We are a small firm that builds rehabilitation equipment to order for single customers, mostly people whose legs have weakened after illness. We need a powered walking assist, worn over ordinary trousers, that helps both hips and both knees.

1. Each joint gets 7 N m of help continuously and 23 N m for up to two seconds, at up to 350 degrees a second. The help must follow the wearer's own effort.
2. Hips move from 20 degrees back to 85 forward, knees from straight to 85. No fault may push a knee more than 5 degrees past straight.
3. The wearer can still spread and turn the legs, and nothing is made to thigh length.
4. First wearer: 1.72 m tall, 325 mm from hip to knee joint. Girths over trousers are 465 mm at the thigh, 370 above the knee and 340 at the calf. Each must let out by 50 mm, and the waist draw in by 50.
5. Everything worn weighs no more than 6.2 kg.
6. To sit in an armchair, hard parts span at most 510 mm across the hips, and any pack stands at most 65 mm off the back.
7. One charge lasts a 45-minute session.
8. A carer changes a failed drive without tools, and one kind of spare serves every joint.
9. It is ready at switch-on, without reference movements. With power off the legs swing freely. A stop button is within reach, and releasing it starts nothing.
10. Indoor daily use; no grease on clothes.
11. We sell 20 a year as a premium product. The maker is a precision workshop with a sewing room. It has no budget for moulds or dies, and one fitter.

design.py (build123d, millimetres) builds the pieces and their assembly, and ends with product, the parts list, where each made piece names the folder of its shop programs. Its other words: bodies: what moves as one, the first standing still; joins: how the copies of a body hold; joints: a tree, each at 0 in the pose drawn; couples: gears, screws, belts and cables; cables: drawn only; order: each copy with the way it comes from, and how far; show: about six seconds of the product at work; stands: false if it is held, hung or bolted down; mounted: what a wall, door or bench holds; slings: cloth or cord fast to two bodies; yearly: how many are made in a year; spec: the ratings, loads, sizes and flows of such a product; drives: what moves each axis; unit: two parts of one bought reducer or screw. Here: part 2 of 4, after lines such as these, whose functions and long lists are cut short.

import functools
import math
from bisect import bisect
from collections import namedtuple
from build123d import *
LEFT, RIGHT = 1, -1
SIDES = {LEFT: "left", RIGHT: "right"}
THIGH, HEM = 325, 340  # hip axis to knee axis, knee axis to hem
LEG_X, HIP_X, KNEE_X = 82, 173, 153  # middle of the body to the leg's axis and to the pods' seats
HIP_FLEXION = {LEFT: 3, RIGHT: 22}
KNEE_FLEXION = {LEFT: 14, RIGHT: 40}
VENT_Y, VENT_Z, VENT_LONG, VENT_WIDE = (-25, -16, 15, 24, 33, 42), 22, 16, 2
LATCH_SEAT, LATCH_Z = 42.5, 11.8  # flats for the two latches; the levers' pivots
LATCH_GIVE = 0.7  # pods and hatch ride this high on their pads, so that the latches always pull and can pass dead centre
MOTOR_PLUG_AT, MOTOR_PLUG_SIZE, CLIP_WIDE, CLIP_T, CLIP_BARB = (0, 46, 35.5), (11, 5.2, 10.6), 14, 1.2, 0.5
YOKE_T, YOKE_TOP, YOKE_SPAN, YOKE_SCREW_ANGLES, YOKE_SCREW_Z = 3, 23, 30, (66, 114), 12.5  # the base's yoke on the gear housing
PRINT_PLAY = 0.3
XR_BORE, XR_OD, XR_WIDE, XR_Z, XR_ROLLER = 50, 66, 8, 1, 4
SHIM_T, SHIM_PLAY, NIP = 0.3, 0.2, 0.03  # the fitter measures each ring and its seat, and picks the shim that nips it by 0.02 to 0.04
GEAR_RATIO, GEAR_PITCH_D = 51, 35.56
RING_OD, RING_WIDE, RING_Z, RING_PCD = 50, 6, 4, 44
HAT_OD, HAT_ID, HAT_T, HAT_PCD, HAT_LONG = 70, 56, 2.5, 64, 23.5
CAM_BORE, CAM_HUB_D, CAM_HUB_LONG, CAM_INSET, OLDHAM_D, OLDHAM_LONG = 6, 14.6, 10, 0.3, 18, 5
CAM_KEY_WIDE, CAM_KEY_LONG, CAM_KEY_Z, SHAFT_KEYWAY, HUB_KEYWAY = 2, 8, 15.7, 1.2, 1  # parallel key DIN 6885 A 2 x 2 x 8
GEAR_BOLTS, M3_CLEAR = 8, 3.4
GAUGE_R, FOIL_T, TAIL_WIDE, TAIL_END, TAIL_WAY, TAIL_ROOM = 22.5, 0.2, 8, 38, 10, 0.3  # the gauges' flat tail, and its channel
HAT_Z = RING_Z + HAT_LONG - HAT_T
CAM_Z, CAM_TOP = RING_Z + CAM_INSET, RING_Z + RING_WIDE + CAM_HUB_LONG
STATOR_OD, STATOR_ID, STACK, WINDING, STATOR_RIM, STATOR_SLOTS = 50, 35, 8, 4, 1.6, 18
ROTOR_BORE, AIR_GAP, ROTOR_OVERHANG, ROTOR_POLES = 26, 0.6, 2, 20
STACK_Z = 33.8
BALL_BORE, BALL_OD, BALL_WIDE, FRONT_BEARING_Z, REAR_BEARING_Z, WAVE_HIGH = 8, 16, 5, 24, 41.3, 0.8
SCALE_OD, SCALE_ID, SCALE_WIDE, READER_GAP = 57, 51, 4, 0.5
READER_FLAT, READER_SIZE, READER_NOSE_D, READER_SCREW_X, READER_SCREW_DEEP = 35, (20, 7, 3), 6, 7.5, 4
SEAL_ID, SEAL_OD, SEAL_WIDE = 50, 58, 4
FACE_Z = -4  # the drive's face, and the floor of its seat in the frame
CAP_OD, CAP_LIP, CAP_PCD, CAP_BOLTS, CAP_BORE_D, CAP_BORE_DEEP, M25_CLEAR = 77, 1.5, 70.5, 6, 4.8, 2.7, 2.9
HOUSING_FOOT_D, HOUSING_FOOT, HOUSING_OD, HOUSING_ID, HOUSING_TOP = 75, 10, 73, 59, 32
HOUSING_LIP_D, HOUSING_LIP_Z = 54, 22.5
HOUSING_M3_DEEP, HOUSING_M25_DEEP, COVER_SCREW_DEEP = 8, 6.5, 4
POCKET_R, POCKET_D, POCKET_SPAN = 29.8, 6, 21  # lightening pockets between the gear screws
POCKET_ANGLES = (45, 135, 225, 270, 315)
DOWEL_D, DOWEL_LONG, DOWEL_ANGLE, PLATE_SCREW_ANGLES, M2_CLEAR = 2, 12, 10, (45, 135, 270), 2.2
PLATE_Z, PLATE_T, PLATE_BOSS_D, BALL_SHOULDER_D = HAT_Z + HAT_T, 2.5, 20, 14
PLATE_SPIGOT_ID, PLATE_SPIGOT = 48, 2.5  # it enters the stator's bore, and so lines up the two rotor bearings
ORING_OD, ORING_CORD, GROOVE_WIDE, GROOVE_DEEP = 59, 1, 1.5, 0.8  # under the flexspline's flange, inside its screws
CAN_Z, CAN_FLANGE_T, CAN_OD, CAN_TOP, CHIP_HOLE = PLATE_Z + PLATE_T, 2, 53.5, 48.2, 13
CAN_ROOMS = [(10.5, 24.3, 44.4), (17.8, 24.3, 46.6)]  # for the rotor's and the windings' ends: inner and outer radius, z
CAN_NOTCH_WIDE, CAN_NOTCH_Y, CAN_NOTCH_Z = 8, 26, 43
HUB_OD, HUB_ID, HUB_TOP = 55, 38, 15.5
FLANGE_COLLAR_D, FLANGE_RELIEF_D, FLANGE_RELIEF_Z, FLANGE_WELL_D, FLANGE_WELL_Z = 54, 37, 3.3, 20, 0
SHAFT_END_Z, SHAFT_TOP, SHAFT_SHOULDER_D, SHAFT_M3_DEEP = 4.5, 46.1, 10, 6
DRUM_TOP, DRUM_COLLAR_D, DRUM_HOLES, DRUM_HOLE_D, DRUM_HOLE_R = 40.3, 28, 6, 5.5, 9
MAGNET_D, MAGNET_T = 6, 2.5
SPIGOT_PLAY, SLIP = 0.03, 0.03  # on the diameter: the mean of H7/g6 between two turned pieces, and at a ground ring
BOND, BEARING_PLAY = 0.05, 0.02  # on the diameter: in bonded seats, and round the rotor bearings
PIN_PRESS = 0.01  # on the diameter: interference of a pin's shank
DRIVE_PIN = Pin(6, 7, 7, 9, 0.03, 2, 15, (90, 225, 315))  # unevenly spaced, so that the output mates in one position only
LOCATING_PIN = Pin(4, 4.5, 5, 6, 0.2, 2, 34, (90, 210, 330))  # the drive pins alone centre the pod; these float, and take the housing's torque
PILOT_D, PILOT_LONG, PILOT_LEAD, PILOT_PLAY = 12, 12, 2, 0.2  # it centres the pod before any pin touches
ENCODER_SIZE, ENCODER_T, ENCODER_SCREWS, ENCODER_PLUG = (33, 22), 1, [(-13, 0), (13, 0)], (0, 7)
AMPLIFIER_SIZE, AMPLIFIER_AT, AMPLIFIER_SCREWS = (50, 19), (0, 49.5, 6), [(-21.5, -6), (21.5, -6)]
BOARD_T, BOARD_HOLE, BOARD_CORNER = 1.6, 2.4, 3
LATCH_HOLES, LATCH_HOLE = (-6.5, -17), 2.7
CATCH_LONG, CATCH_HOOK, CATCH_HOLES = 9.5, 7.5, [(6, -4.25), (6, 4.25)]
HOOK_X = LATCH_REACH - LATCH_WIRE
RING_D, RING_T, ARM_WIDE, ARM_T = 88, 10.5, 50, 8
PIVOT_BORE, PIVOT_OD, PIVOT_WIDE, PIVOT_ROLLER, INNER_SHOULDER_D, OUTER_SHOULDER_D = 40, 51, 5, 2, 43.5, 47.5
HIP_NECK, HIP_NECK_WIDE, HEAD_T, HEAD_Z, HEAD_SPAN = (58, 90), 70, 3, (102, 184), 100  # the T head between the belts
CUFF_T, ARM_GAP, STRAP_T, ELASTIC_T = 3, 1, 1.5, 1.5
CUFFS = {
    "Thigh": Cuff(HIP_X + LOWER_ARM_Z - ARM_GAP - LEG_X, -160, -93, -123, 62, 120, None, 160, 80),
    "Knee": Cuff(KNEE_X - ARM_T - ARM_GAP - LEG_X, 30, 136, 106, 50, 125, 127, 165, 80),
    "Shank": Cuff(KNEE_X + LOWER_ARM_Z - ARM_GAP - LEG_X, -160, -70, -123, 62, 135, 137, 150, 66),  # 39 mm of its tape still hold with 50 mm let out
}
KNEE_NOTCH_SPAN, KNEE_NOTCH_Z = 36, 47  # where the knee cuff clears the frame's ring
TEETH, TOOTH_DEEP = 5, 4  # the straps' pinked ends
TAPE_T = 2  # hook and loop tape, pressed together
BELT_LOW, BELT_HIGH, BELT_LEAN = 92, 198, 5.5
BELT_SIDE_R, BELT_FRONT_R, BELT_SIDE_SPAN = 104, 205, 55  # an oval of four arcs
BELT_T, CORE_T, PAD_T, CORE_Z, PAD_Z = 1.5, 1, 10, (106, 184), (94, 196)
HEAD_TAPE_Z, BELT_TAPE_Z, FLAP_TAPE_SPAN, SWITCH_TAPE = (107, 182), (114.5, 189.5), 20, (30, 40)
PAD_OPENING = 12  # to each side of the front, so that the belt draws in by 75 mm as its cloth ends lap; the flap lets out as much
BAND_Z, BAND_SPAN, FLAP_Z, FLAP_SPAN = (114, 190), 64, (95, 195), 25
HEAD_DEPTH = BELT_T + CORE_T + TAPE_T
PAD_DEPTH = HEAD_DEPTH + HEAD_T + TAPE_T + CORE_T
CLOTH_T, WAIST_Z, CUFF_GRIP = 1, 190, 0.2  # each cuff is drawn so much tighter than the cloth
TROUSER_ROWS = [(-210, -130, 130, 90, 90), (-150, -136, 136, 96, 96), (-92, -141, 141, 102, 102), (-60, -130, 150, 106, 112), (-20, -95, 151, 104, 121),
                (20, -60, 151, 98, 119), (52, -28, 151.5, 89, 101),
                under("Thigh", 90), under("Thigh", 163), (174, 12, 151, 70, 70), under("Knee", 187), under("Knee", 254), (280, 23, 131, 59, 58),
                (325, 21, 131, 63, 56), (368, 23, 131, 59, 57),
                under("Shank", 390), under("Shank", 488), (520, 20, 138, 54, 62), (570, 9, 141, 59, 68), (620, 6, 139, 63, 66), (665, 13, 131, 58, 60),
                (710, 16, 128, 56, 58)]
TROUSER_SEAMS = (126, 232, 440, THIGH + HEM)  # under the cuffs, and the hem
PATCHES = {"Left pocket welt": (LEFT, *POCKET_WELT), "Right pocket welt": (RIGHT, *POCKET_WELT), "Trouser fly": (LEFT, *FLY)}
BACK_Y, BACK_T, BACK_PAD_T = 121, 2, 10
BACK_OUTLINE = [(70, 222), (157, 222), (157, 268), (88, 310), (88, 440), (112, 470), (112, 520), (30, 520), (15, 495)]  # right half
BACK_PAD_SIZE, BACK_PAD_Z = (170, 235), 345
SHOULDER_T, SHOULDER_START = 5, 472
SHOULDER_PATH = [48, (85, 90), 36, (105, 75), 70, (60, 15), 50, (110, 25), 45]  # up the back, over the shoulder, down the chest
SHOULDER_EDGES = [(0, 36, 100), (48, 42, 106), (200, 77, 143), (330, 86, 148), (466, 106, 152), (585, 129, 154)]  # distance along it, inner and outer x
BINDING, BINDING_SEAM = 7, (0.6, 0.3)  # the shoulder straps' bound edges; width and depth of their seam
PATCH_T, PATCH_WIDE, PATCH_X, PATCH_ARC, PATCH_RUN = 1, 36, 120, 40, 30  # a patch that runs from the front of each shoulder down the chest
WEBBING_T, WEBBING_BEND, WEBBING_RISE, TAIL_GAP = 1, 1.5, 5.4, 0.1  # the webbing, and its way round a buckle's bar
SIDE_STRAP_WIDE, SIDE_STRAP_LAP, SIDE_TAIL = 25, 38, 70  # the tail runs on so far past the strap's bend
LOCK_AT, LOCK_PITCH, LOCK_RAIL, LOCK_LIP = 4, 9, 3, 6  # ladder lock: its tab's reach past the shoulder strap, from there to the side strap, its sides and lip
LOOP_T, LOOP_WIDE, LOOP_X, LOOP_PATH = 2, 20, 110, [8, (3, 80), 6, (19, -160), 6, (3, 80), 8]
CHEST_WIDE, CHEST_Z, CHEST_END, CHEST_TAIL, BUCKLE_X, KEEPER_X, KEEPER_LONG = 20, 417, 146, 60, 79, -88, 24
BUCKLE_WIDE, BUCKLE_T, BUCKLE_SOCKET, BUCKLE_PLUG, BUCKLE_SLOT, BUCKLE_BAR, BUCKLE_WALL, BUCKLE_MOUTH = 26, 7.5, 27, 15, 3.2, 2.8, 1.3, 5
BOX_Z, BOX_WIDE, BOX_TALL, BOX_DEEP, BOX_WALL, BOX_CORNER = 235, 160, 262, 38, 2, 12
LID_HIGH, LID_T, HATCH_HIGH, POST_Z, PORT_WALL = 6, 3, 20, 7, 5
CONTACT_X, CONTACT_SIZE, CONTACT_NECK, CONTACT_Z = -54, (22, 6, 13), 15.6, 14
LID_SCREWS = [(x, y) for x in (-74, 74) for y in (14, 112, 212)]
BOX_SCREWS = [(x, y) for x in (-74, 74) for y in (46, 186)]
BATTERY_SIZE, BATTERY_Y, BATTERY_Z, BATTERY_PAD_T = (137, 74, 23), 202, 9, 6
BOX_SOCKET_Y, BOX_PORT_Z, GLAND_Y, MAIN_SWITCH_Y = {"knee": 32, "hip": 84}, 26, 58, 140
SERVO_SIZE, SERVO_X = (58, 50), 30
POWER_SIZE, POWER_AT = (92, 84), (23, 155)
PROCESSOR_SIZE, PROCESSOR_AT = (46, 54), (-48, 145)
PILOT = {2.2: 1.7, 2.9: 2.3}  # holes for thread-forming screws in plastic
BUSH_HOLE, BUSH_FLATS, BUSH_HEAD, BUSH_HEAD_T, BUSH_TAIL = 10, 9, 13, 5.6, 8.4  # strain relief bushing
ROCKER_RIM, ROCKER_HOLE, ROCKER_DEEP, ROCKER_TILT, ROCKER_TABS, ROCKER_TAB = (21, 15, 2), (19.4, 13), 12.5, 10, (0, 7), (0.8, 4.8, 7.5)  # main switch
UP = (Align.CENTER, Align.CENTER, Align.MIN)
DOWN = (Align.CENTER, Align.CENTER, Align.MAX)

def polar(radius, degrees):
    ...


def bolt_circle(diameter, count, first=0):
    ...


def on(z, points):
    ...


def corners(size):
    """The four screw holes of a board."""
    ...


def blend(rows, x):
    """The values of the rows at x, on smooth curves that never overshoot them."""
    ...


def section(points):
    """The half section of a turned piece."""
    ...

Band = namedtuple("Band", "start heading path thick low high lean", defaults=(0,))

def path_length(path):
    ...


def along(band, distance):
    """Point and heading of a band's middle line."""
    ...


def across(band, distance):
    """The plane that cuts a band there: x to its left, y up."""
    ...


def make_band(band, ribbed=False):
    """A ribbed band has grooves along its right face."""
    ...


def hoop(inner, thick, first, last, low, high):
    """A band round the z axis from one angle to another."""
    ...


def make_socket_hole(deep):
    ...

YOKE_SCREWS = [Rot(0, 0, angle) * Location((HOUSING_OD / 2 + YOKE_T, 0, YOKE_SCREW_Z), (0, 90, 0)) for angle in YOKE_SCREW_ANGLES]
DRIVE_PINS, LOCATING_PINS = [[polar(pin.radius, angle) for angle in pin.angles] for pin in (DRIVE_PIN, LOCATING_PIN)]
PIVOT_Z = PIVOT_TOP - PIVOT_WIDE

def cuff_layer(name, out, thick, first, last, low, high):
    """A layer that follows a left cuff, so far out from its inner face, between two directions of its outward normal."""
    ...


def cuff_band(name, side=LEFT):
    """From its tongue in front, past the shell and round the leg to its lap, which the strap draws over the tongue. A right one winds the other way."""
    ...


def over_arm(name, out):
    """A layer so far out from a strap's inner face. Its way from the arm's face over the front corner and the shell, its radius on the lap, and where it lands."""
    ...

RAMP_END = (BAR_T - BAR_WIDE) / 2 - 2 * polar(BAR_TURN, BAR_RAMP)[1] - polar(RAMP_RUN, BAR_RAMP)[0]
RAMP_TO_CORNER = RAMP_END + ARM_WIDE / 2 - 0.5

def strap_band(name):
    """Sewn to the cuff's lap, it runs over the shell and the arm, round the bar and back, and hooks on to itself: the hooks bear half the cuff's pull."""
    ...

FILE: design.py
def pinking(wide):
    """The notches in a strap's end, which lies along y from 0 to wide, with the strap toward -x."""
    points = [(0.5 if k % 2 else -TOOTH_DEEP, wide * k / (2 * TEETH)) for k in range(2 * TEETH + 1)]
    with BuildSketch() as notches:
        Polygon(*points[::-1], (-TOOTH_DEEP, -1), (1, -1), (1, wide + 1), (-TOOTH_DEEP, wide + 1), align=None)
    return notches.sketch


def make_cuff(name, side=LEFT):
    with BuildPart() as cuff:
        add(make_band(cuff_band(name, side)))
        if name == "Knee":
            add(make_band(hoop(CUFFS[name].radius - 2 * CUFF_T, 3 * CUFF_T, -KNEE_NOTCH_SPAN, KNEE_NOTCH_SPAN, 0, KNEE_NOTCH_Z)), mode=Mode.SUBTRACT)
    return cuff.part


def make_elastic(name):
    """It covers the cuff where the legs pass each other."""
    cuff = CUFFS[name]
    return make_band(cuff_layer(name, CUFF_T, ELASTIC_T, cuff.elastic, 360 - cuff.elastic, cuff.low, cuff.high), ribbed=True)


def make_strap(name):
    band = strap_band(name)
    end = across(band, path_length(band.path))
    with BuildPart() as strap:
        add(make_band(band))
        with BuildSketch(Plane(end.origin, x_dir=end.z_dir, z_dir=-end.x_dir)):
            add(pinking(band.high - band.low))
        extrude(amount=STRAP_T, both=True, mode=Mode.SUBTRACT)
    return strap.part


def tape_band(name):
    """Between the two runs of a strap, from the bar to the pinked end."""
    cuff = CUFFS[name]
    down, radius, lands = over_arm(name, STRAP_T + TAPE_T / 2)
    half, face = cuff.strap_wide / 2 - 1, cuff.radius + ARM_GAP + ARM_T
    path = [RAMP_TO_CORNER, *down, (radius, math.degrees(TOOTH_DEEP / radius) - cuff.strap_end - lands)]
    return Band((face + STRAP_T + TAPE_T / 2, RAMP_END), -90, path, TAPE_T, -half, half)


def make_strap_tape(name):
    return make_band(tape_band(name))


# ================================================================ belt
def belt_band(depth, thick, first, last, low, high):
    """A layer of the conical belt between two directions of its outward normal; 0 is the wearer's left and -90 the front."""
    lean = math.radians(BELT_LEAN)
    inset = (depth + thick / 2) / math.cos(lean) + (low - BELT_LOW) * math.tan(lean)
    changes = [a for turn in (-180, 0, 180, 360) for a in (turn - BELT_SIDE_SPAN, turn + BELT_SIDE_SPAN)]

    def arcs(a, b):
        marks = [a, *[c for c in changes if a < c < b], b]
        return [((BELT_SIDE_R if abs(((p + q) / 2 + 90) % 180 - 90) < BELT_SIDE_SPAN else BELT_FRONT_R) - inset, q - p) for p, q in zip(marks, marks[1:])]

    half_wide = polar(BELT_FRONT_R - BELT_SIDE_R, BELT_SIDE_SPAN)[0] + BELT_SIDE_R - inset
    lead = Band((-half_wide, 0), -90, arcs(-180, first), thick, low, high)
    start, heading = along(lead, path_length(lead.path))
    return Band((start.X, start.Y), heading, arcs(first, last), thick, low, high, BELT_LEAN)


BELT_BANDS = {
    "Outer belt": belt_band(0, BELT_T, -88, 268, BELT_LOW, BELT_HIGH),
    "Outer belt core": belt_band(BELT_T, CORE_T, -68, 248, *CORE_Z),  # ABS, since the laser cuts no PVC
    "Inner belt core": belt_band(PAD_DEPTH - CORE_T, CORE_T, -68, 248, *CORE_Z),
    "Belt pad": belt_band(PAD_DEPTH, PAD_T, PAD_OPENING - 90, 270 - PAD_OPENING, *PAD_Z),
    "Tension band": belt_band(-TAPE_T - ELASTIC_T, ELASTIC_T, -BAND_SPAN, BAND_SPAN, *BAND_Z),
    "Belt flap": belt_band(-TAPE_T - BELT_T, BELT_T, -90 - FLAP_SPAN, -90 + FLAP_SPAN, *FLAP_Z),
    # hook-and-loop
    "Outer hook tape": belt_band(HEAD_DEPTH - TAPE_T, TAPE_T, -HEAD_SPAN / 2, HEAD_SPAN / 2, *HEAD_TAPE_Z),
    "Inner hook tape": belt_band(HEAD_DEPTH + HEAD_T, TAPE_T, -HEAD_SPAN / 2, HEAD_SPAN / 2, *HEAD_TAPE_Z),
    "Band tape": belt_band(-TAPE_T, TAPE_T, -BAND_SPAN, -BELT_SIDE_SPAN, *BELT_TAPE_Z),
    "Flap tape": belt_band(-TAPE_T, TAPE_T, -90 + FLAP_SPAN - FLAP_TAPE_SPAN, -90 + FLAP_SPAN, *BELT_TAPE_Z),
}


def make_belt_layer(name):
    return make_band(BELT_BANDS[name], ribbed=name == "Tension band")


def make_switch_tape():
    with BuildPart() as tape:
        Box(*SWITCH_TAPE, TAPE_T, align=DOWN)
    return tape.part


# ================================================================ trousers
# A ready-made pair, drawn as it is worn: one length of cloth for each link
def leg_frame(side, station):
    """The plane square to the bent leg, so far down from the hip axis."""
    hip = blend([(-999, 0), (-BELT_LOW, 0), (-CUFFS["Thigh"].high, HIP_FLEXION[side]), (999, HIP_FLEXION[side])], station)[0]
    knee = blend([(-999, 0), (THIGH - KNEE_NOTCH_Z, 0), (THIGH - CUFFS["Shank"].high, KNEE_FLEXION[side]), (999, KNEE_FLEXION[side])], station)[0]
    return Rot(-hip, 0, 0) * Pos(0, 0, -THIGH) * Rot(knee, 0, 0) * Pos(0, 0, THIGH - station)


def leg_section(side, station, inset):
    inner, outer, front, back = blend(TROUSER_ROWS, station)
    a, b = (outer - inner) / 2 - inset, (front + back) / 2 - inset
    with BuildSketch(Plane(leg_frame(side, station))) as outline:
        with BuildLine():
            points = [(side * (outer + inner) / 2 + x * a, (back - front) / 2 + y * b) for x, y in bolt_circle(2, 12, 90)]
            Spline(points, periodic=True)
        make_face()
    return outline.sketch


def trouser_span(side, k):
    """Stations and heights between which the seat, thigh, knee or shank (k = 0 to 3) of one leg lies."""
    marks = (-WAIST_Z, *TROUSER_SEAMS)
    return marks[k], marks[k + 1], leg_frame(side, marks[k]).position.Z, leg_frame(side, marks[k + 1]).position.Z


@functools.cache
def leg_form(side, k, inset):
    """The body so far inside the cloth's outer face; it runs on past both ends of the piece."""
    first, last, _, _ = trouser_span(side, k)
    with BuildPart() as form:
        loft([leg_section(side, s, inset) for s in range(TROUSER_ROWS[0][0], TROUSER_ROWS[-1][0], 16) if first - 55 < s < last + 55])
    return form.part


def make_trouser(side, k):
    _, _, top, bottom = trouser_span(side, k)
    with BuildPart() as tube:
        add(leg_form(side, k, 0))
        with Locations((side * HIP_X / 2, 0, bottom)):  # the two legs meet in the middle seam
            Box(HIP_X, THIGH + HEM, top - bottom, align=UP, mode=Mode.INTERSECT)
        add(leg_form(side, k, CLOTH_T), mode=Mode.SUBTRACT)
    return tube.part


def make_patch(name):
    """A second layer of cloth on the front of the seat."""
    side, (inner, outer), (low, high) = PATCHES[name]
    with BuildPart() as patch:
        add(leg_form(side, 0, -CLOTH_T))
        with Locations((side * (inner + outer) / 2, 0, low)):
            Box(outer - inner, HIP_X, high - low, align=(Align.CENTER, Align.MAX, Align.MIN), mode=Mode.INTERSECT)
        add(leg_form(side, 0, 0), mode=Mode.SUBTRACT)
    return patch.part


# ================================================================ harness
SHOULDER = Band((BACK_Y - SHOULDER_T / 2, SHOULDER_START), 90, SHOULDER_PATH, SHOULDER_T, 0, HIP_X)  # drawn in the wearer's y and z, with its z along his x
SHOULDER_LONG = path_length(SHOULDER_PATH)
SHOULDER_TOP = along(SHOULDER, path_length(SHOULDER_PATH[:2]) + SHOULDER_PATH[2] / 2)[0] + Vector(0, SHOULDER_T / 2)
CHEST_Y = along(SHOULDER, path_length(SHOULDER_PATH[:6]))[0].X - SHOULDER_T / 2
LOOP = Band((-along(Band((0, 0), 0, LOOP_PATH, 0, 0, 0), path_length(LOOP_PATH))[0].X / 2, LOOP_T / 2), 0, LOOP_PATH, LOOP_T, -LOOP_WIDE / 2, LOOP_WIDE / 2)


def shoulder_lane(edges):
    """All that lies between two lines along a shoulder strap; edges gives their x from those of the strap."""
    cuts = []
    for k in range(41):
        distance = SHOULDER_LONG * k / 40
        inner, outer = edges(*blend(SHOULDER_EDGES, distance))
        with BuildSketch(across(SHOULDER, distance).offset((k == 40) - (k == 0))) as cut:
            with Locations((0, inner)):
                Rectangle(3 * SHOULDER_T, outer - inner, align=(Align.CENTER, Align.MIN))
        cuts.append(cut.sketch)
    with BuildPart() as lane:
        loft(cuts)
    return lane.part


def seam_x(inner, outer):
    """The binding narrows toward the strap's tip."""
    inset = min(BINDING, (outer - inner) / 5)
    return inner + inset, outer - inset


def make_shoulder_strap(side):
    wide, deep = BINDING_SEAM
    out = SHOULDER_T / 2 - deep / 2
    skin = SHOULDER._replace(start=(SHOULDER.start[0] + out, SHOULDER_START), thick=deep,
                             path=[(step[0] + out, step[1]) if isinstance(step, tuple) else step for step in SHOULDER_PATH])
    with BuildPart() as strap:
        add(make_band(SHOULDER))
        add(shoulder_lane(lambda *edges: edges), mode=Mode.INTERSECT)
        for k in (0, 1):
            with BuildPart(mode=Mode.SUBTRACT):
                add(make_band(skin))
                add(shoulder_lane(lambda *edges: (seam_x(*edges)[k] - wide / 2, seam_x(*edges)[k] + wide / 2)), mode=Mode.INTERSECT)
        if side == RIGHT:
            mirror(about=Plane.XY, mode=Mode.REPLACE)
    return strap.part


def on_shoulder(distance):
    """The place on a shoulder strap's outer face: x runs along the strap, and y into it."""
    here, heading = along(SHOULDER, distance)
    return Location(here, heading) * Pos(0, -SHOULDER_T / 2)


def patch_band():
    radius, turn = SHOULDER_PATH[3]
    start = on_shoulder(path_length([*SHOULDER_PATH[:3], (radius, turn - PATCH_ARC)])) * Pos(0, -PATCH_T / 2)
    return Band((start.position.X, start.position.Y), start.orientation.Z, [(radius + (SHOULDER_T + PATCH_T) / 2, PATCH_ARC), PATCH_RUN], PATCH_T,
                -PATCH_WIDE / 2, PATCH_WIDE / 2)


# Webbing runs toward +x, lies on y = 0, and rises round its bar at x = 0.
RISE = [(WEBBING_BEND, -90), WEBBING_RISE - 2 * WEBBING_BEND, (WEBBING_BEND, -90)]
JAM = [*RISE, BUCKLE_BAR + WEBBING_T - 2 * WEBBING_BEND, (WEBBING_BEND, -90), WEBBING_RISE - WEBBING_T - TAIL_GAP - 2 * WEBBING_BEND, (WEBBING_BEND, 90)]
LADDER_LOCK = on_shoulder(SHOULDER_LONG) * Pos(LOCK_AT, 0)


def webbing(length, path, wide):
    return Band((-length, -WEBBING_T / 2), 0, [length - WEBBING_BEND, *path], WEBBING_T, -wide / 2, wide / 2)


def sewn_tab(length, wide):
    """It goes round a bar, and is sewn back on itself."""
    bend, slant = WEBBING_BEND, 50
    fall = (WEBBING_RISE - WEBBING_T - 2 * (bend - polar(bend, slant)[0])) / polar(1, slant)[1]
    return webbing(length, [*RISE, 3.5, (bend, -slant), fall, (bend, slant), 14], wide)


def side_strap_band():
    """From its free tail through the ladder lock, and under the arm to the wing of the back plate."""
    radius, sweep, bend, flat, apart = 45, 54, 6, 2 * LOCK_LIP, WEBBING_T + TAIL_GAP
    start = LADDER_LOCK * Pos(LOCK_PITCH + WEBBING_BEND + flat, -WEBBING_T / 2 - apart)
    tail = Band((start.position.X, start.position.Y), start.orientation.Z, [(radius + apart, sweep), SIDE_TAIL], WEBBING_T, -SIDE_STRAP_WIDE / 2, SIDE_STRAP_WIDE / 2)
    tip, heading = along(tail, path_length(tail.path))
    lead = tail._replace(start=(tip.X, tip.Y), heading=heading + 180,
                         path=[SIDE_TAIL, (radius + apart, -sweep), flat - BUCKLE_BAR - WEBBING_T, *JAM[::-1], flat, (radius, sweep)])
    there, way = along(lead, path_length(lead.path))
    run = (BACK_Y - WEBBING_T / 2 - bend - polar(bend, way + 90)[0] - there.X) / polar(1, way)[0]
    return lead._replace(path=[*lead.path, run, (bend, (90 - way) % 360), SIDE_STRAP_LAP])


CHEST_LOOP_X = BUCKLE_X - BUCKLE_PLUG + 2 * BUCKLE_BAR + BUCKLE_SLOT + WEBBING_T / 2
TAB_LOOP_X = BUCKLE_X + BUCKLE_SOCKET - BUCKLE_BAR - 1.3
HARNESS_BANDS = {"Side strap": side_strap_band(), "Lock tab": sewn_tab(SIDE_STRAP_LAP + LOCK_AT, SIDE_STRAP_WIDE), "Shoulder loop": LOOP,
                 "Shoulder patch": patch_band(), "Chest strap": webbing(CHEST_END + CHEST_LOOP_X, [*JAM, CHEST_TAIL], CHEST_WIDE),
                 "Chest tab": sewn_tab(CHEST_END - TAB_LOOP_X, CHEST_WIDE)}


def make_chest_keeper():
    with BuildPart() as keeper:
        with BuildSketch(Plane.YZ):
            RectangleRounded(3 * WEBBING_T, CHEST_WIDE + 2 * WEBBING_T, WEBBING_T)
            Rectangle(WEBBING_T, CHEST_WIDE, mode=Mode.SUBTRACT)
        extrude(amount=KEEPER_LONG / 2, both=True)
    return keeper.part


def make_webbing(name):
    return make_band(HARNESS_BANDS[name])


def make_back_plate():
    with BuildPart() as plate:
        with BuildSketch() as outline:
            with BuildLine():
                Polyline(*BACK_OUTLINE[1:], *[(-x, z) for x, z in BACK_OUTLINE[:0:-1]], close=True)
            make_face()
            fillet(outline.vertices(), 8)
            with Locations((0, BOX_Z + 50), (0, BOX_Z + 160)):
                RectangleRounded(100, 80, 15, mode=Mode.SUBTRACT)
            with Locations(*[(x, BOX_Z + y) for x, y in BOX_SCREWS]):
                Circle(M3_CLEAR / 2, mode=Mode.SUBTRACT)
        extrude(amount=BACK_T)
    return plate.part


def make_back_pad():
    with BuildPart() as pad:
        with BuildSketch():
            RectangleRounded(*BACK_PAD_SIZE, 20)
            with Locations(*[(x, BOX_Z + y - BACK_PAD_Z) for x, y in BOX_SCREWS]):  # the driver reaches the box's screws
                Circle(4, mode=Mode.SUBTRACT)
        extrude(amount=BACK_PAD_T)
    return pad.part


# ================================================================ drive: turned pieces
# Outlines are (diameter, z) or (diameter, z, chamfer).
XR_TOP, RING_TOP, STACK_TOP = XR_Z + XR_WIDE, RING_Z + RING_WIDE, STACK_Z + STACK
SHIM_TOP = XR_TOP + SHIM_T - NIP  # the housing's shoulder and the hub's lip
ROTOR_Z, FRONT_BEARING_TOP = STACK_Z - ROTOR_OVERHANG, FRONT_BEARING_Z + BALL_WIDE
WAVE_Z, SEAL_TOP = REAR_BEARING_Z + BALL_WIDE, FACE_Z + SEAL_WIDE
GEAR_SCREWS = bolt_circle(HAT_PCD, GEAR_BOLTS, 180 / GEAR_BOLTS)
RING_SCREWS = bolt_circle(RING_PCD, GEAR_BOLTS, 180 / GEAR_BOLTS)
CAP_SCREWS = bolt_circle(CAP_PCD, CAP_BOLTS)
DOWEL, PLATE_SCREWS = polar(HAT_PCD / 2, DOWEL_ANGLE), [polar(HAT_PCD / 2, angle) for angle in PLATE_SCREW_ANGLES]
DOWEL_Z, DOWEL_HOLE = HOUSING_TOP - DOWEL_LONG, DOWEL_D + 0.1
SCALE_Z, READER_Z = HUB_TOP - SCALE_WIDE, HUB_TOP - SCALE_WIDE / 2
READER = Plane((0, READER_FLAT, READER_Z), x_dir=(1, 0, 0), z_dir=(0, 1, 0)).location
READER_SCREWS = [(-READER_SCREW_X, 0), (READER_SCREW_X, 0)]
DRUM_BORES = bolt_circle(2 * DRUM_HOLE_R, DRUM_HOLES)
JOURNAL_D = BALL_BORE + 0.005  # k5
LATCH_SCREW_Z = LATCH_Z - LATCH_HOLES[0]
TAP_DRILL = {2: 1.6, 2.5: 2.05, 3: 2.5}
DRILL_PAST = 1.5  # a blind hole goes this much deeper than its thread

FOOT_SPIGOT, MOTOR_SPIGOT = HOUSING_FOOT_D - SPIGOT_PLAY, HAT_OD - SPIGOT_PLAY
GEAR_HOUSING = [(XR_OD, XR_Z, 0.4), (FOOT_SPIGOT, XR_Z, 0.4), (FOOT_SPIGOT, HOUSING_FOOT - 1), (HOUSING_OD, HOUSING_FOOT),
                (HOUSING_OD, HOUSING_TOP, 0.3), (HAT_OD, HOUSING_TOP, 0.4), (HAT_OD, HAT_Z), (HOUSING_LIP_D, HAT_Z), (HOUSING_LIP_D, HOUSING_LIP_Z),
                (HOUSING_ID, HOUSING_LIP_Z), (HOUSING_ID, SHIM_TOP, 0.3), (XR_OD, SHIM_TOP)]
BEARING_CAP = [(SEAL_OD, FACE_Z, 0.4), (CAP_OD, FACE_Z, 0.3), (CAP_OD, XR_Z + CAP_LIP), (HOUSING_FOOT_D, XR_Z + CAP_LIP, 0.3), (HOUSING_FOOT_D, XR_Z),
               (SEAL_OD + 2, XR_Z), (SEAL_OD + 2, XR_Z - 0.3), (SEAL_OD - 2, XR_Z - 0.3), (SEAL_OD - 2, SEAL_TOP), (SEAL_OD, SEAL_TOP)]
PILOT_Z = FACE_Z - PILOT_LONG
OUTPUT_FLANGE = [(0, PILOT_Z), (PILOT_D - PILOT_PLAY, PILOT_Z, PILOT_LEAD), (PILOT_D - PILOT_PLAY, FACE_Z),
                 (SEAL_ID, FACE_Z, 0.6), (SEAL_ID, SEAL_TOP + 0.2), (FLANGE_COLLAR_D, SEAL_TOP + 0.2), (FLANGE_COLLAR_D, XR_Z),
                 (XR_BORE - SLIP, XR_Z), (XR_BORE - SLIP, RING_Z, 0.3),
                 (FLANGE_RELIEF_D, RING_Z), (FLANGE_RELIEF_D, FLANGE_RELIEF_Z), (FLANGE_WELL_D, FLANGE_RELIEF_Z), (FLANGE_WELL_D, FLANGE_WELL_Z),
                 (0, FLANGE_WELL_Z)]
OUTPUT_HUB = [(HUB_ID, RING_TOP, 0.3), (RING_OD, RING_TOP), (RING_OD, SHIM_TOP, 0.2), (HUB_OD, SHIM_TOP, 0.3), (HUB_OD, SCALE_Z),
              (SCALE_ID - BOND, SCALE_Z), (SCALE_ID - BOND, HUB_TOP, 0.3), (HUB_ID, HUB_TOP, 0.3)]
BALL_SEAT, STATOR_SEAT = BALL_OD + BEARING_PLAY, STATOR_OD + BOND
MOTOR_PLATE = [(BALL_SHOULDER_D, FRONT_BEARING_Z - 1.5, 0.3), (PLATE_BOSS_D, FRONT_BEARING_Z - 1.5, 0.5), (PLATE_BOSS_D, PLATE_Z),
               (MOTOR_SPIGOT, PLATE_Z, 0.3), (MOTOR_SPIGOT, CAN_Z), (STATOR_SEAT - SPIGOT_PLAY, CAN_Z), (STATOR_SEAT - SPIGOT_PLAY, CAN_Z + PLATE_SPIGOT, 0.3),
               (PLATE_SPIGOT_ID, CAN_Z + PLATE_SPIGOT), (PLATE_SPIGOT_ID, FRONT_BEARING_TOP), (BALL_SEAT, FRONT_BEARING_TOP, 0.3), (BALL_SEAT, FRONT_BEARING_Z),
               (BALL_SHOULDER_D, FRONT_BEARING_Z)]
CAN_FLANGE_D = HAT_OD - 0.2  # clear of the gear housing: the motor plate alone centres the motor
MOTOR_HOUSING = [(STATOR_SEAT, CAN_Z, 0.5), (CAN_FLANGE_D, CAN_Z, 0.3), (CAN_FLANGE_D, CAN_Z + CAN_FLANGE_T, 0.3), (CAN_OD, CAN_Z + CAN_FLANGE_T),
                 (CAN_OD, CAN_TOP, 0.8), (CHIP_HOLE, CAN_TOP),
                 (CHIP_HOLE, WAVE_Z + WAVE_HIGH), (BALL_SEAT, WAVE_Z + WAVE_HIGH), (BALL_SEAT, STACK_TOP, 0.3), (STATOR_SEAT, STACK_TOP)]
ROTOR_SHAFT = [(0, SHAFT_END_Z), (CAM_BORE - 0.01, SHAFT_END_Z, 0.3), (CAM_BORE - 0.01, CAM_TOP), (BALL_BORE - 0.2, CAM_TOP),
               (BALL_BORE - 0.2, FRONT_BEARING_Z - 1.5), (JOURNAL_D, FRONT_BEARING_Z - 1), (JOURNAL_D, FRONT_BEARING_TOP),
               (SHAFT_SHOULDER_D, FRONT_BEARING_TOP), (SHAFT_SHOULDER_D, ROTOR_Z - 1), (DRUM_COLLAR_D, ROTOR_Z - 1), (DRUM_COLLAR_D, ROTOR_Z),
               (ROTOR_BORE - BOND, ROTOR_Z), (ROTOR_BORE - BOND, DRUM_TOP, 0.5),
               (SHAFT_SHOULDER_D, DRUM_TOP), (SHAFT_SHOULDER_D, REAR_BEARING_Z), (JOURNAL_D, REAR_BEARING_Z), (JOURNAL_D, SHAFT_TOP, 0.3),
               (MAGNET_D + BOND, SHAFT_TOP), (MAGNET_D + BOND, SHAFT_TOP - MAGNET_T), (0, SHAFT_TOP - MAGNET_T)]


def make_tapped_hole(size, deep):
    """A blind tapped hole that goes down from z = 0."""
    core = TAP_DRILL[size]
    with BuildPart() as hole:
        revolve(section([(0, 0), (size, 0), (size, -deep), (core, -deep), (core, -deep - DRILL_PAST), (0, -deep - DRILL_PAST - 0.18 * core)]))
    return hole.part


READER_FLAT_WIDE = READER_SIZE[1] + 1

TAIL_NOTCH_Z, TAIL_START = PLATE_Z - 0.5, HAT_ID / 2 - 1


def make_gear_housing():
    with BuildPart() as housing:
        revolve(section(GEAR_HOUSING))
        add(make_sleeve(ORING_OD - 2 * GROOVE_WIDE, ORING_OD, HAT_Z - GROOVE_DEEP, HAT_Z), mode=Mode.SUBTRACT)
        with BuildSketch(Plane.XY.offset(XR_TOP)):
            for angle in POCKET_ANGLES:
                SlotArc(Edge.make_three_point_arc(*[polar(POCKET_R, angle + k * POCKET_SPAN / 2) for k in (-1, 0, 1)]), POCKET_D)
        extrude(amount=HOUSING_LIP_Z - XR_TOP, mode=Mode.SUBTRACT)
        with Locations(*on(HAT_Z, GEAR_SCREWS)):
            add(make_tapped_hole(3, HOUSING_M3_DEEP), mode=Mode.SUBTRACT)
        with Locations(*[Pos(x, y, XR_Z) * Rot(180, 0, 0) for x, y in CAP_SCREWS]):
            add(make_tapped_hole(2.5, HOUSING_M25_DEEP), mode=Mode.SUBTRACT)
        with Locations(*[Location((way * LATCH_SEAT, 0, LATCH_SCREW_Z), (0, way * 90, 0)) for way in (1, -1)]):
            add(make_tapped_hole(2.5, LATCH_SEAT - HOUSING_OD / 2 + COVER_SCREW_DEEP), mode=Mode.SUBTRACT)
        with Locations(*YOKE_SCREWS):
            add(make_tapped_hole(2.5, YOKE_T + COVER_SCREW_DEEP), mode=Mode.SUBTRACT)
        with Locations((*DOWEL, DOWEL_Z)):  # H7 for the m6 dowel
            Cylinder(DOWEL_D / 2, HAT_Z - DOWEL_Z, align=UP, mode=Mode.SUBTRACT)
            Cylinder(DOWEL_D / 2 - 0.1, DRILL_PAST, align=DOWN, mode=Mode.SUBTRACT)
        with Locations((0, HAT_OD / 2, TAIL_NOTCH_Z)):  # open notch for the gauges' tail
            Box(TAIL_WAY, TAIL_WAY, HOUSING_TOP - TAIL_NOTCH_Z, align=UP, mode=Mode.SUBTRACT)
        with Locations(READER):
            Box(HOUSING_OD, READER_FLAT_WIDE, 5, align=UP, mode=Mode.SUBTRACT)
            Hole(READER_NOSE_D / 2, READER_FLAT - HOUSING_LIP_D / 2)
            with Locations(*READER_SCREWS):
                add(make_tapped_hole(2, READER_SCREW_DEEP), mode=Mode.SUBTRACT)
    return housing.part


PIN_LEAD = 0.2


def make_pin_holes(pin, points):
    """Reamed through from the drive's face, with a lead-in."""
    d = pin.shank - PIN_PRESS
    with BuildPart() as hole:
        revolve(section([(0, FACE_Z), (d + 2 * PIN_LEAD, FACE_Z), (d, FACE_Z + PIN_LEAD), (d, RING_Z), (0, RING_Z)]))
    return [Pos(x, y) * hole.part for x, y in points]


def make_bearing_cap():
    with BuildPart() as cap:
        revolve(section(BEARING_CAP))
        with Locations(*[Pos(x, y, FACE_Z) * Rot(180, 0, 0) for x, y in CAP_SCREWS]):
            CounterBoreHole(M25_CLEAR / 2, CAP_BORE_D / 2, CAP_BORE_DEEP)
        add(make_pin_holes(LOCATING_PIN, LOCATING_PINS), mode=Mode.SUBTRACT)
    return cap.part


def make_output_flange():
    with BuildPart() as flange:
        revolve(section(OUTPUT_FLANGE))
        with Locations(*RING_SCREWS):
            Hole(3 / 2)
        add(make_pin_holes(DRIVE_PIN, DRIVE_PINS), mode=Mode.SUBTRACT)
    return flange.part


def make_output_hub():
    with BuildPart() as hub:
        revolve(section(OUTPUT_HUB))
        with Locations(*RING_SCREWS):
            Hole(M3_CLEAR / 2)
    return hub.part


def make_motor_plate():
    with BuildPart() as plate:
        revolve(section(MOTOR_PLATE))
        with BuildSketch(Plane.XY.offset(PLATE_Z)):  # channel for the gauges' tail
            SlotCenterPoint((0, TAIL_END), (0, TAIL_START), TAIL_WAY)
        extrude(amount=TAIL_ROOM, mode=Mode.SUBTRACT)
        with Locations(*GEAR_SCREWS):
            Hole(M3_CLEAR / 2)
        with Locations(*PLATE_SCREWS):
            Hole(2 / 2)
        with Locations(DOWEL):
            Hole(DOWEL_HOLE / 2)
    return plate.part


def make_motor_housing():
    with BuildPart() as housing:
        revolve(section(MOTOR_HOUSING))
        for inner, outer, z in CAN_ROOMS:
            revolve(section([(2 * inner, STACK_TOP), (2 * outer, STACK_TOP), (2 * outer, z), (2 * inner, z)]), mode=Mode.SUBTRACT)
        with Locations(*GEAR_SCREWS):
            Hole(M3_CLEAR / 2)
        with Locations(*PLATE_SCREWS):
            Hole(M2_CLEAR / 2)
        with Locations(DOWEL):
            Hole(DOWEL_HOLE / 2)
        with Locations(*ENCODER_SCREWS):
            Hole(2 / 2)
        with Locations((0, CAN_NOTCH_Y, CAN_NOTCH_Z)):  # way out for the motor's leads
            Cylinder(CAN_NOTCH_WIDE / 2, CAN_TOP - CAN_NOTCH_Z, align=UP, mode=Mode.SUBTRACT)
    return housing.part


CAM_KEY = Plane((0, CAM_BORE / 2 - SHAFT_KEYWAY, CAM_KEY_Z), x_dir=(0, 0, 1), z_dir=(0, 1, 0)).location


def make_rotor_shaft():
    with BuildPart() as shaft:
        revolve(section(ROTOR_SHAFT))
        with Locations(*DRUM_BORES):
            Hole(DRUM_HOLE_D / 2)
        with Locations(Pos(0, 0, SHAFT_END_Z) * Rot(180, 0, 0)):
            add(make_tapped_hole(3, SHAFT_M3_DEEP), mode=Mode.SUBTRACT)
        with BuildSketch(Plane(CAM_KEY)):  # keyway, N9
            SlotOverall(CAM_KEY_LONG, CAM_KEY_WIDE)
        extrude(amount=SHAFT_KEYWAY, mode=Mode.SUBTRACT)
    return shaft.part


def make_shim(outer):
    """It is cut from foils of 0.2 to 0.5 in steps of 0.02."""
    bore, outside = (HOUSING_ID + 1, XR_OD - SHIM_PLAY) if outer else (RING_OD + SHIM_PLAY, HUB_OD)
    with BuildPart() as shim:
        with BuildSketch():
            Circle(outside / 2)
            Circle(bore / 2, mode=Mode.SUBTRACT)
        extrude(amount=SHIM_T)
    return shim.part


# ================================================================ drive: bought pieces
def make_sleeve(bore, outside, low, high, edge=0):
    with BuildPart() as sleeve:
        ends = [(outside, low), (outside, high)]
        revolve(section([(bore, low), *[(*p, edge) if edge else p for p in ends], (bore, high)]))
    return sleeve.part


def make_circular_spline():
    with BuildPart() as ring:
        add(make_sleeve(GEAR_PITCH_D + 0.1, RING_OD - SLIP, RING_Z, RING_TOP, 0.3))  # the fine teeth are drawn as smooth faces
        with Locations(*RING_SCREWS):
            Hole(M3_CLEAR / 2)
    return ring.part


DIAPHRAGM_Z, DIAPHRAGM_TOP = HAT_Z + 1, HAT_Z + 1.4


def make_flexspline():
    teeth, tube, bore, top = GEAR_PITCH_D - 0.2, GEAR_PITCH_D - 0.7, GEAR_PITCH_D - 1.5, DIAPHRAGM_TOP
    with BuildPart() as hat:
        revolve(section([(bore, RING_Z), (teeth, RING_Z), (teeth, RING_TOP), (tube, RING_TOP + 1), (tube, DIAPHRAGM_Z, 0.8), (HAT_ID, DIAPHRAGM_Z),
                         (HAT_ID, HAT_Z), (HAT_OD - SLIP, HAT_Z, 0.3),
                         (HAT_OD - SLIP, PLATE_Z), (HAT_ID, PLATE_Z), (HAT_ID, top), (bore, top, 1)]))
        with Locations(*GEAR_SCREWS):
            Hole(M3_CLEAR / 2)
        with Locations(DOWEL):
            Hole(DOWEL_HOLE / 2)
    return hat.part


def make_gauge_foil():
    """Three full bridges at 120 degrees and a thermistor on one polyimide ring, on the motor's side of the diaphragm. Its tail lies on the flange."""
    low, high, riser = DIAPHRAGM_TOP + FOIL_T, PLATE_Z + FOIL_T, HAT_ID - 0.1
    with BuildPart() as foil:
        revolve(section([(2 * GAUGE_R, DIAPHRAGM_TOP), (riser, DIAPHRAGM_TOP), (riser, PLATE_Z), (2 * TAIL_END, PLATE_Z), (2 * TAIL_END, high),
                         (riser - 2 * FOIL_T, high), (riser - 2 * FOIL_T, low), (2 * GAUGE_R, low)]))
        Box(TAIL_WIDE, HAT_OD, HAT_OD, align=(Align.CENTER, Align.MIN, Align.MIN), mode=Mode.INTERSECT)
        with BuildSketch(Plane.XY.offset(DIAPHRAGM_TOP)):
            Circle(GAUGE_R + 4.5)
            Circle(GAUGE_R + 2, mode=Mode.SUBTRACT)
            with PolarLocations(GAUGE_R, 3, 90):
                Rectangle(6, 12)
        extrude(amount=FOIL_T)
    return foil.part


def make_wave_generator():
    """The cam floats on its keyed hub's Oldham coupling, and centres itself in the flexspline. It passes only the flexspline's toothed end."""
    track = 0.82 * GEAR_PITCH_D  # circle of the thin bearing's balls; the ellipse, 34.8 at its longest, is drawn round
    rim, floor = GEAR_PITCH_D - 1.7, CAM_Z + 2
    with BuildPart() as cam:
        revolve(section([(CAM_BORE, CAM_Z), (rim, CAM_Z, 0.3), (rim, RING_TOP), (track + 2, RING_TOP), (track + 2, floor), (track - 2, floor),
                         (track - 2, RING_TOP), (OLDHAM_D, RING_TOP), (OLDHAM_D, RING_TOP + OLDHAM_LONG, 0.3), (CAM_HUB_D, RING_TOP + OLDHAM_LONG),
                         (CAM_HUB_D, CAM_TOP), (CAM_BORE, CAM_TOP)]))
        with Locations(*on(RING_Z + RING_WIDE / 2 + 1, bolt_circle(track, 23))):
            Sphere(1.25)
        Box(CAM_KEY_WIDE, CAM_BORE / 2 + HUB_KEYWAY, CAM_TOP, align=(Align.CENTER, Align.MIN, Align.MIN), mode=Mode.SUBTRACT)
    return cam.part


def make_cam_key():
    with BuildPart() as key:
        with BuildSketch():
            SlotOverall(CAM_KEY_LONG, CAM_KEY_WIDE)
        extrude(amount=CAM_KEY_WIDE)
        chamfer(key.edges().filter_by(Plane.XY), 0.2)
    return key.part


OUTPUT_BEARING, PIVOT_BEARING = (XR_BORE, XR_OD, XR_Z, XR_WIDE, XR_ROLLER), (PIVOT_BORE, PIVOT_OD, PIVOT_Z, PIVOT_WIDE, PIVOT_ROLLER)


def make_roller_ring(outer, bore, outside, low, wide, roller):
    """A ring of a crossed roller bearing; the rollers are drawn as one ridge on the inner ring."""
    pitch, half, mid, high = (bore + outside) / 2, 0.7 * roller, low + wide / 2, low + wide
    with BuildPart() as ring:
        seat, land = (outside, pitch + 0.5) if outer else (bore, pitch - 0.5)
        track = [(land, mid + half), (land + 2 * half, mid), (land, mid - half)]
        revolve(section([(seat, low, 0.4), (seat, high, 0.4), (land, high), *track, (land, low)]))
    return ring.part


def make_ball_ring(outer):
    """A ring of a rotor bearing; the balls are drawn as one ridge on the outer ring."""
    seat, edge, land = (BALL_OD, 0.3, 10.7) if outer else (BALL_BORE, 0.2, 10.6)
    mid = BALL_WIDE / 2
    with BuildPart() as ring:
        revolve(section([(seat, 0, edge), (seat, BALL_WIDE, edge), (land, BALL_WIDE), (land, mid + 0.8), (land - 1.2, mid), (land, mid - 0.8), (land, 0)]))
    return ring.part


def make_wave_washer():
    # It is 1.5 high when free; its three waves are drawn as studs at their working height
    with BuildPart() as washer:
        add(make_sleeve(12.8, 15.6, WAVE_HIGH / 2 - 0.1, WAVE_HIGH / 2 + 0.1))
        for first, z in ((0, 0), (60, WAVE_HIGH / 2)):
            with Locations(*on(z, bolt_circle(14.2, 3, first))):
                Cylinder(0.65, WAVE_HIGH / 2, align=UP)
    return washer.part


def make_stator_stack():
    with BuildPart() as stack:
        add(make_sleeve(STATOR_ID, STATOR_OD, STACK_Z, STACK_TOP))
        with Locations((0, 0, STACK_Z)), PolarLocations(STATOR_ID / 2, STATOR_SLOTS):
            Box(2.4, 1.2, STACK, align=UP, mode=Mode.SUBTRACT)
    return stack.part


def make_stator_windings():
    outer, inner = STATOR_OD - 2 * STATOR_RIM, STATOR_ID + 2.6
    with BuildPart() as windings:
        revolve(section([(inner, STACK_TOP), (outer, STACK_TOP), (outer, STACK_TOP + WINDING, 1.2), (inner, STACK_TOP + WINDING, 1.2)]))
        with Locations((0, 0, STACK_TOP + 1)), PolarLocations((outer + inner) / 4, STATOR_SLOTS):
            Box(7, 0.8, WINDING, align=UP, mode=Mode.SUBTRACT)  # between the coils
        mirror(about=Plane.XY.offset(STACK_Z + STACK / 2))
    return windings.part


def make_motor_rotor():
    with BuildPart() as rotor:
        add(make_sleeve(ROTOR_BORE, STATOR_ID - 2 * AIR_GAP, ROTOR_Z, STACK_TOP + ROTOR_OVERHANG))
        with Locations((0, 0, ROTOR_Z)), PolarLocations(STATOR_ID / 2 - AIR_GAP, ROTOR_POLES):
            Box(4.2, 0.5, STACK + 2 * ROTOR_OVERHANG, align=UP, mode=Mode.SUBTRACT)  # between the magnets
    return rotor.part


def make_lip_seal():
    with BuildPart() as seal:
        revolve(section([(SEAL_OD, FACE_Z, 0.3), (SEAL_OD, SEAL_TOP, 0.3), (SEAL_OD - 2.6, SEAL_TOP), (SEAL_OD - 2.6, FACE_Z + 1.2),
                         (SEAL_ID + 3, FACE_Z + 1.2), (SEAL_ID + 1.8, SEAL_TOP - 0.4),
                         (SEAL_ID + 0.8, SEAL_TOP - 0.4), (SEAL_ID - 0.3, SEAL_TOP - 1), (SEAL_ID + 1.6, FACE_Z)]))
    return seal.part


def make_o_ring():
    with BuildPart() as ring:
        Torus((ORING_OD - ORING_CORD) / 2, ORING_CORD / 2)
    return ring.part


def make_pin(pin):
    """Its head stops on the drive's face, and tapers to find its hole."""
    head, tip = pin.head - pin.play, FACE_Z - pin.head_long
    with BuildPart() as locator:
        revolve(section([(0, tip), (head - pin.taper, tip), (head, tip + pin.taper), (head, FACE_Z), (pin.shank, FACE_Z),
                         (pin.shank, FACE_Z + pin.shank_long, 0.4), (0, FACE_Z + pin.shank_long)]))
    return locator.part


def make_joint_reader():
    """Its nose carries its own seal."""
    with BuildPart() as reader:
        Box(*READER_SIZE, align=UP)
        fillet(reader.edges().filter_by(Axis.Z), 1)
        Cylinder((READER_NOSE_D - BOND) / 2, READER_FLAT - SCALE_OD / 2 - READER_GAP, align=DOWN)
        with Locations(*READER_SCREWS):
            Hole(M2_CLEAR / 2)
    return reader.part


def make_motor_connector(plug):
    """The socket, on the motor's leads, lies toward -x; the plug's nose enters it."""
    long, wide, high = MOTOR_PLUG_SIZE
    with BuildPart() as half:
        Box(long, wide, high, align=(Align.MIN if plug else Align.MAX, Align.CENTER, Align.CENTER))
        fillet(half.edges().filter_by(Axis.X), 0.2)
        wall = 1.2 if plug else 1.1
        Box(long / 2, wide - wall, high - wall, align=(Align.MAX, Align.CENTER, Align.CENTER), mode=Mode.ADD if plug else Mode.SUBTRACT)
    return half.part


# ================================================================ boards
def make_board(size, holes, thick=BOARD_T):
    with BuildPart() as board:
        with BuildSketch():
            RectangleRounded(*size, BOARD_CORNER)
            with Locations(*holes):
                Circle(BOARD_HOLE / 2, mode=Mode.SUBTRACT)
        extrude(amount=thick)
    return board.part


def make_encoder_board():
    return make_board(ENCODER_SIZE, ENCODER_SCREWS, ENCODER_T)


def make_amplifier_board():
    return make_board(AMPLIFIER_SIZE, AMPLIFIER_SCREWS)


def make_servo_board():
    return make_board(SERVO_SIZE, corners(SERVO_SIZE))


def make_power_board():
    return make_board(POWER_SIZE, corners(POWER_SIZE))


def make_processor_board():
    return make_board(PROCESSOR_SIZE, corners(PROCESSOR_SIZE))


# ================================================================ control box
def on_side(way, y, z=BOX_PORT_Z, x_dir=(0, 1, 0)):
    """A place on the outside of a side wall of the control box; its +x side is the wearer's right."""
    return Plane((way * BOX_WIDE / 2, y, z), x_dir=x_dir, z_dir=(way, 0, 0)).location


BOX_THICK = BOX_DEEP + LID_HIGH
BOX_LATCHES = [on_side(way, BOX_TALL - LATCH_Z, BOX_THICK / 2) for way in (1, -1)]
BOX_PORTS = [(-side, y) for y in (BOX_SOCKET_Y["hip"], BOX_SOCKET_Y["knee"]) for side in SIDES]
BOX_SOCKETS = [on_side(way, y) for way, y in BOX_PORTS]
BOX_GLAND, MAIN_SWITCH = on_side(1, GLAND_Y), on_side(-1, MAIN_SWITCH_Y)
SERVOS = [Pos(way * SERVO_X, y, POST_Z) * Rot(0, 0, 90 - 90 * way) for way, y in BOX_PORTS]
POWER, PROCESSOR = Pos(*POWER_AT, POST_Z), Pos(*PROCESSOR_AT, POST_Z)
BOARD_POSTS = [place * Pos(x, y) for place, size in [*[(p, SERVO_SIZE) for p in SERVOS], (POWER, POWER_SIZE), (PROCESSOR, PROCESSOR_SIZE)]
               for x, y in corners(size)]
RAIL_X = (-45, 45)


def make_bush_hole():
    """The flats keep the cable from twisting."""
    with BuildPart() as hole:
        Cylinder(BUSH_HOLE / 2, BOX_WALL, align=DOWN)
        Box(BUSH_HOLE, BUSH_FLATS, BOX_WALL, align=DOWN, mode=Mode.INTERSECT)
    return hole.part


def box_outline(inset, z):
    """Round at the lower corners; it runs on past the box's top when it is a room."""
    with BuildSketch(Plane.XY.offset(z)) as outline:
        with Locations((0, inset)):
            Rectangle(BOX_WIDE - 2 * inset, BOX_TALL, align=(Align.CENTER, Align.MIN))
        fillet(outline.vertices().group_by(Axis.Y)[0], BOX_CORNER - inset)
    return outline.sketch


def make_control_box():
    with BuildPart() as box:
        extrude(box_outline(0, 0), BOX_DEEP)
        extrude(box_outline(BOX_WALL, BOX_WALL), BOX_DEEP, mode=Mode.SUBTRACT)
        with Locations((0, BATTERY_Y - BOX_WALL / 2)):  # floor of the battery bay
            Box(BOX_WIDE, BOX_WALL, BOX_DEEP, align=UP)
            with Locations((CONTACT_X, 0, CONTACT_Z)):
                Box(CONTACT_NECK + PRINT_PLAY, BOX_WALL, BOX_DEEP, align=UP, mode=Mode.SUBTRACT)
        first, last = LID_SCREWS[0][1], LID_SCREWS[1][1]
        with Locations(*[(way * (BOX_WIDE - PORT_WALL) / 2, (first + last) / 2) for way in (1, -1)]):  # thick walls for the sockets
            Box(PORT_WALL, last - first, BOX_DEEP, align=UP)
        with Locations(BOX_GLAND * Pos(0, 0, -BOX_WALL)):
            Cylinder(BUSH_HOLE / 2 + 3, PORT_WALL, align=DOWN, mode=Mode.SUBTRACT)
        with Locations(*[(x, BATTERY_Y) for x in RAIL_X]):
            Box(BOX_WALL, BOX_TALL - BATTERY_Y - 6, BATTERY_Z, align=(Align.CENTER, Align.MIN, Align.MIN))
        with Locations(*BOX_LATCHES):  # pads for the latches, which also guide the battery
            with Locations((sum(LATCH_HOLES) / 2, 0)):
                Box(20, 8, (BOX_WIDE - BATTERY_SIZE[0]) / 2 - PRINT_PLAY, align=DOWN)
            with Locations(*[(x, 0) for x in LATCH_HOLES]):
                Hole(PILOT[2.2] / 2, 9.5)
        with Locations(*on(BOX_DEEP, LID_SCREWS)):
            Cylinder(4.5, BOX_DEEP, align=DOWN)
            Hole(PILOT[2.9] / 2, 11)
        with Locations(*BOX_SCREWS):
            Cylinder(3.5, 13.5, align=UP)
            Cylinder(PILOT[2.9] / 2, 12, align=UP, mode=Mode.SUBTRACT)
        with Locations(*BOARD_POSTS):
            Cylinder(2.6, POST_Z, align=DOWN)
            Hole(PILOT[2.2] / 2, POST_Z - 1.3)
        with Locations(*BOX_SOCKETS):
            add(make_socket_hole(PORT_WALL), mode=Mode.SUBTRACT)
        with Locations(BOX_GLAND):
            add(make_bush_hole(), mode=Mode.SUBTRACT)
        with Locations(MAIN_SWITCH):
            Box(*ROCKER_HOLE, BOX_WALL, align=DOWN, mode=Mode.SUBTRACT)
        with BuildSketch(Plane.XZ):  # cooling air comes in from below
            with Locations((0, BOX_DEEP / 2)), GridLocations(8, 0, 14, 1):
                SlotOverall(22, VENT_WIDE, rotation=90)
        extrude(amount=-BOX_WALL, mode=Mode.SUBTRACT)
    return box.part


def make_box_lid():
    with BuildPart() as lid:
        extrude(box_outline(0, BOX_DEEP), LID_HIGH)
        fillet([e for e in lid.faces().sort_by(Axis.Z)[-1].edges() if e.center().Y < BOX_TALL - 1], 4)
        extrude(box_outline(BOX_WALL + 0.4, BOX_DEEP), LID_HIGH - LID_T, mode=Mode.SUBTRACT)
        with Locations(*[(x, BATTERY_Y + 1, BOX_THICK - 1) for x in RAIL_X]):
            Box(BOX_WALL, BOX_TALL - BATTERY_Y - 7, BOX_THICK - 1 - BATTERY_Z - BATTERY_SIZE[2] - 2 * PRINT_PLAY, align=(Align.CENTER, Align.MIN, Align.MAX))
        with Locations((CONTACT_X, BATTERY_Y - BOX_WALL / 2, CONTACT_Z + CONTACT_SIZE[2] + PRINT_PLAY)):  # keeps the battery's connector in its slot
            Box(CONTACT_NECK - PRINT_PLAY, BOX_WALL - PRINT_PLAY, BOX_THICK - 1 - CONTACT_Z - CONTACT_SIZE[2], align=UP)
        with Locations(*on(BOX_DEEP, LID_SCREWS)):
            Cylinder(4.5, LID_HIGH - 1, align=UP)
            with Locations((0, 0, LID_HIGH)):
                CounterBoreHole(M3_CLEAR / 2, 3, LID_HIGH / 2)
        with BuildSketch(Plane.XY.offset(BOX_THICK)):
            with Locations((0, POWER_AT[1])), GridLocations(8, 0, 14, 1):
                SlotOverall(30, VENT_WIDE, rotation=90)
        extrude(amount=-LID_T, mode=Mode.SUBTRACT)
    return lid.part


def make_battery_hatch():
    with BuildPart() as hatch:
        with Locations((0, BOX_TALL + LATCH_GIVE)):
            Box(BOX_WIDE, HATCH_HIGH - LATCH_GIVE, BOX_THICK, align=(Align.CENTER, Align.MIN, Align.MIN))
        fillet(hatch.edges().filter_by(Axis.Z).group_by(Axis.Y)[-1], 8)
        fillet([e for e in hatch.faces().sort_by(Axis.Z)[-1].edges() if e.center().Y > BOX_TALL + 1], 4)
        wide, deep = BOX_WIDE - 2 * (BOX_WALL + 0.4 + PRINT_PLAY), BOX_THICK - BOX_WALL - LID_T - 2 * PRINT_PLAY
        with Locations((0, BOX_TALL - 4, BOX_WALL + PRINT_PLAY + deep / 2)):  # the lip enters the bay
            Box(wide, 4 + LATCH_GIVE, deep, align=(Align.CENTER, Align.MIN, Align.CENTER))
            Box(BATTERY_SIZE[0] + 2, HATCH_HIGH + 4 - BOX_WALL, deep - 3, align=(Align.CENTER, Align.MIN, Align.CENTER), mode=Mode.SUBTRACT)
        with Locations(*BOX_LATCHES), Locations(*[(HOOK_X + x, y) for x, y in CATCH_HOLES]):
            Hole(PILOT[2.2] / 2, 9.3)
    return hatch.part


def make_battery_pad():  # drawn at its free thickness
    with BuildPart() as pad:
        with BuildSketch():
            RectangleRounded(100, BATTERY_SIZE[2] - 3, 3)
        extrude(amount=BATTERY_PAD_T)
    return pad.part


def make_battery():
    with BuildPart() as battery:
        with Locations((0, BATTERY_Y, BATTERY_Z)):
            Box(*BATTERY_SIZE, align=(Align.CENTER, Align.MIN, Align.MIN))
        fillet(battery.edges().filter_by(Axis.Y), 4)
        with Locations((CONTACT_X, BATTERY_Y, CONTACT_Z - PRINT_PLAY)):
            Box(*[size + 2 * PRINT_PLAY for size in CONTACT_SIZE], align=(Align.CENTER, Align.MIN, Align.MIN), mode=Mode.SUBTRACT)
    return battery.part


def make_battery_connector():
    with BuildPart() as block:
        with Locations((CONTACT_X, BATTERY_Y - BOX_WALL / 2, CONTACT_Z)):
            Box(CONTACT_NECK, 2 * BOX_WALL, CONTACT_SIZE[2], align=UP)
            with GridLocations(0, CONTACT_SIZE[1] + BOX_WALL + PRINT_PLAY, 1, 2):
                Box(*CONTACT_SIZE, align=UP)
    return block.part


ROCKER_PIVOT = Pos(0, 0, ROCKER_RIM[2] / 2)


def make_main_switch():
    long, wide = ROCKER_HOLE[0] - 0.5, ROCKER_HOLE[1] - 0.3
    with BuildPart() as switch:
        Box(*ROCKER_RIM, align=UP)
        fillet(switch.edges().filter_by(Axis.Z), 1)
        Box(long, wide, ROCKER_DEEP, align=DOWN)
        with BuildSketch(Plane.XZ):  # two snap wedges behind the wall
            Polygon((-long / 2 - 0.7, -BOX_WALL - 0.1), (-long / 2, -8), (long / 2, -8), (long / 2 + 0.7, -BOX_WALL - 0.1), align=None)
        extrude(amount=3, both=True)
        with Locations((0, 0, -4.6)):
            Box(long - 2, wide - 1.4, ROCKER_DEEP, align=UP, mode=Mode.SUBTRACT)
        with Locations(ROCKER_PIVOT * Rot(90, 0, 0)):
            Cylinder(0.65, wide - 0.5, mode=Mode.SUBTRACT)
        with Locations(*[(x, 0, -ROCKER_DEEP) for x in ROCKER_TABS]):
            Box(*ROCKER_TAB, align=DOWN)
    return switch.part
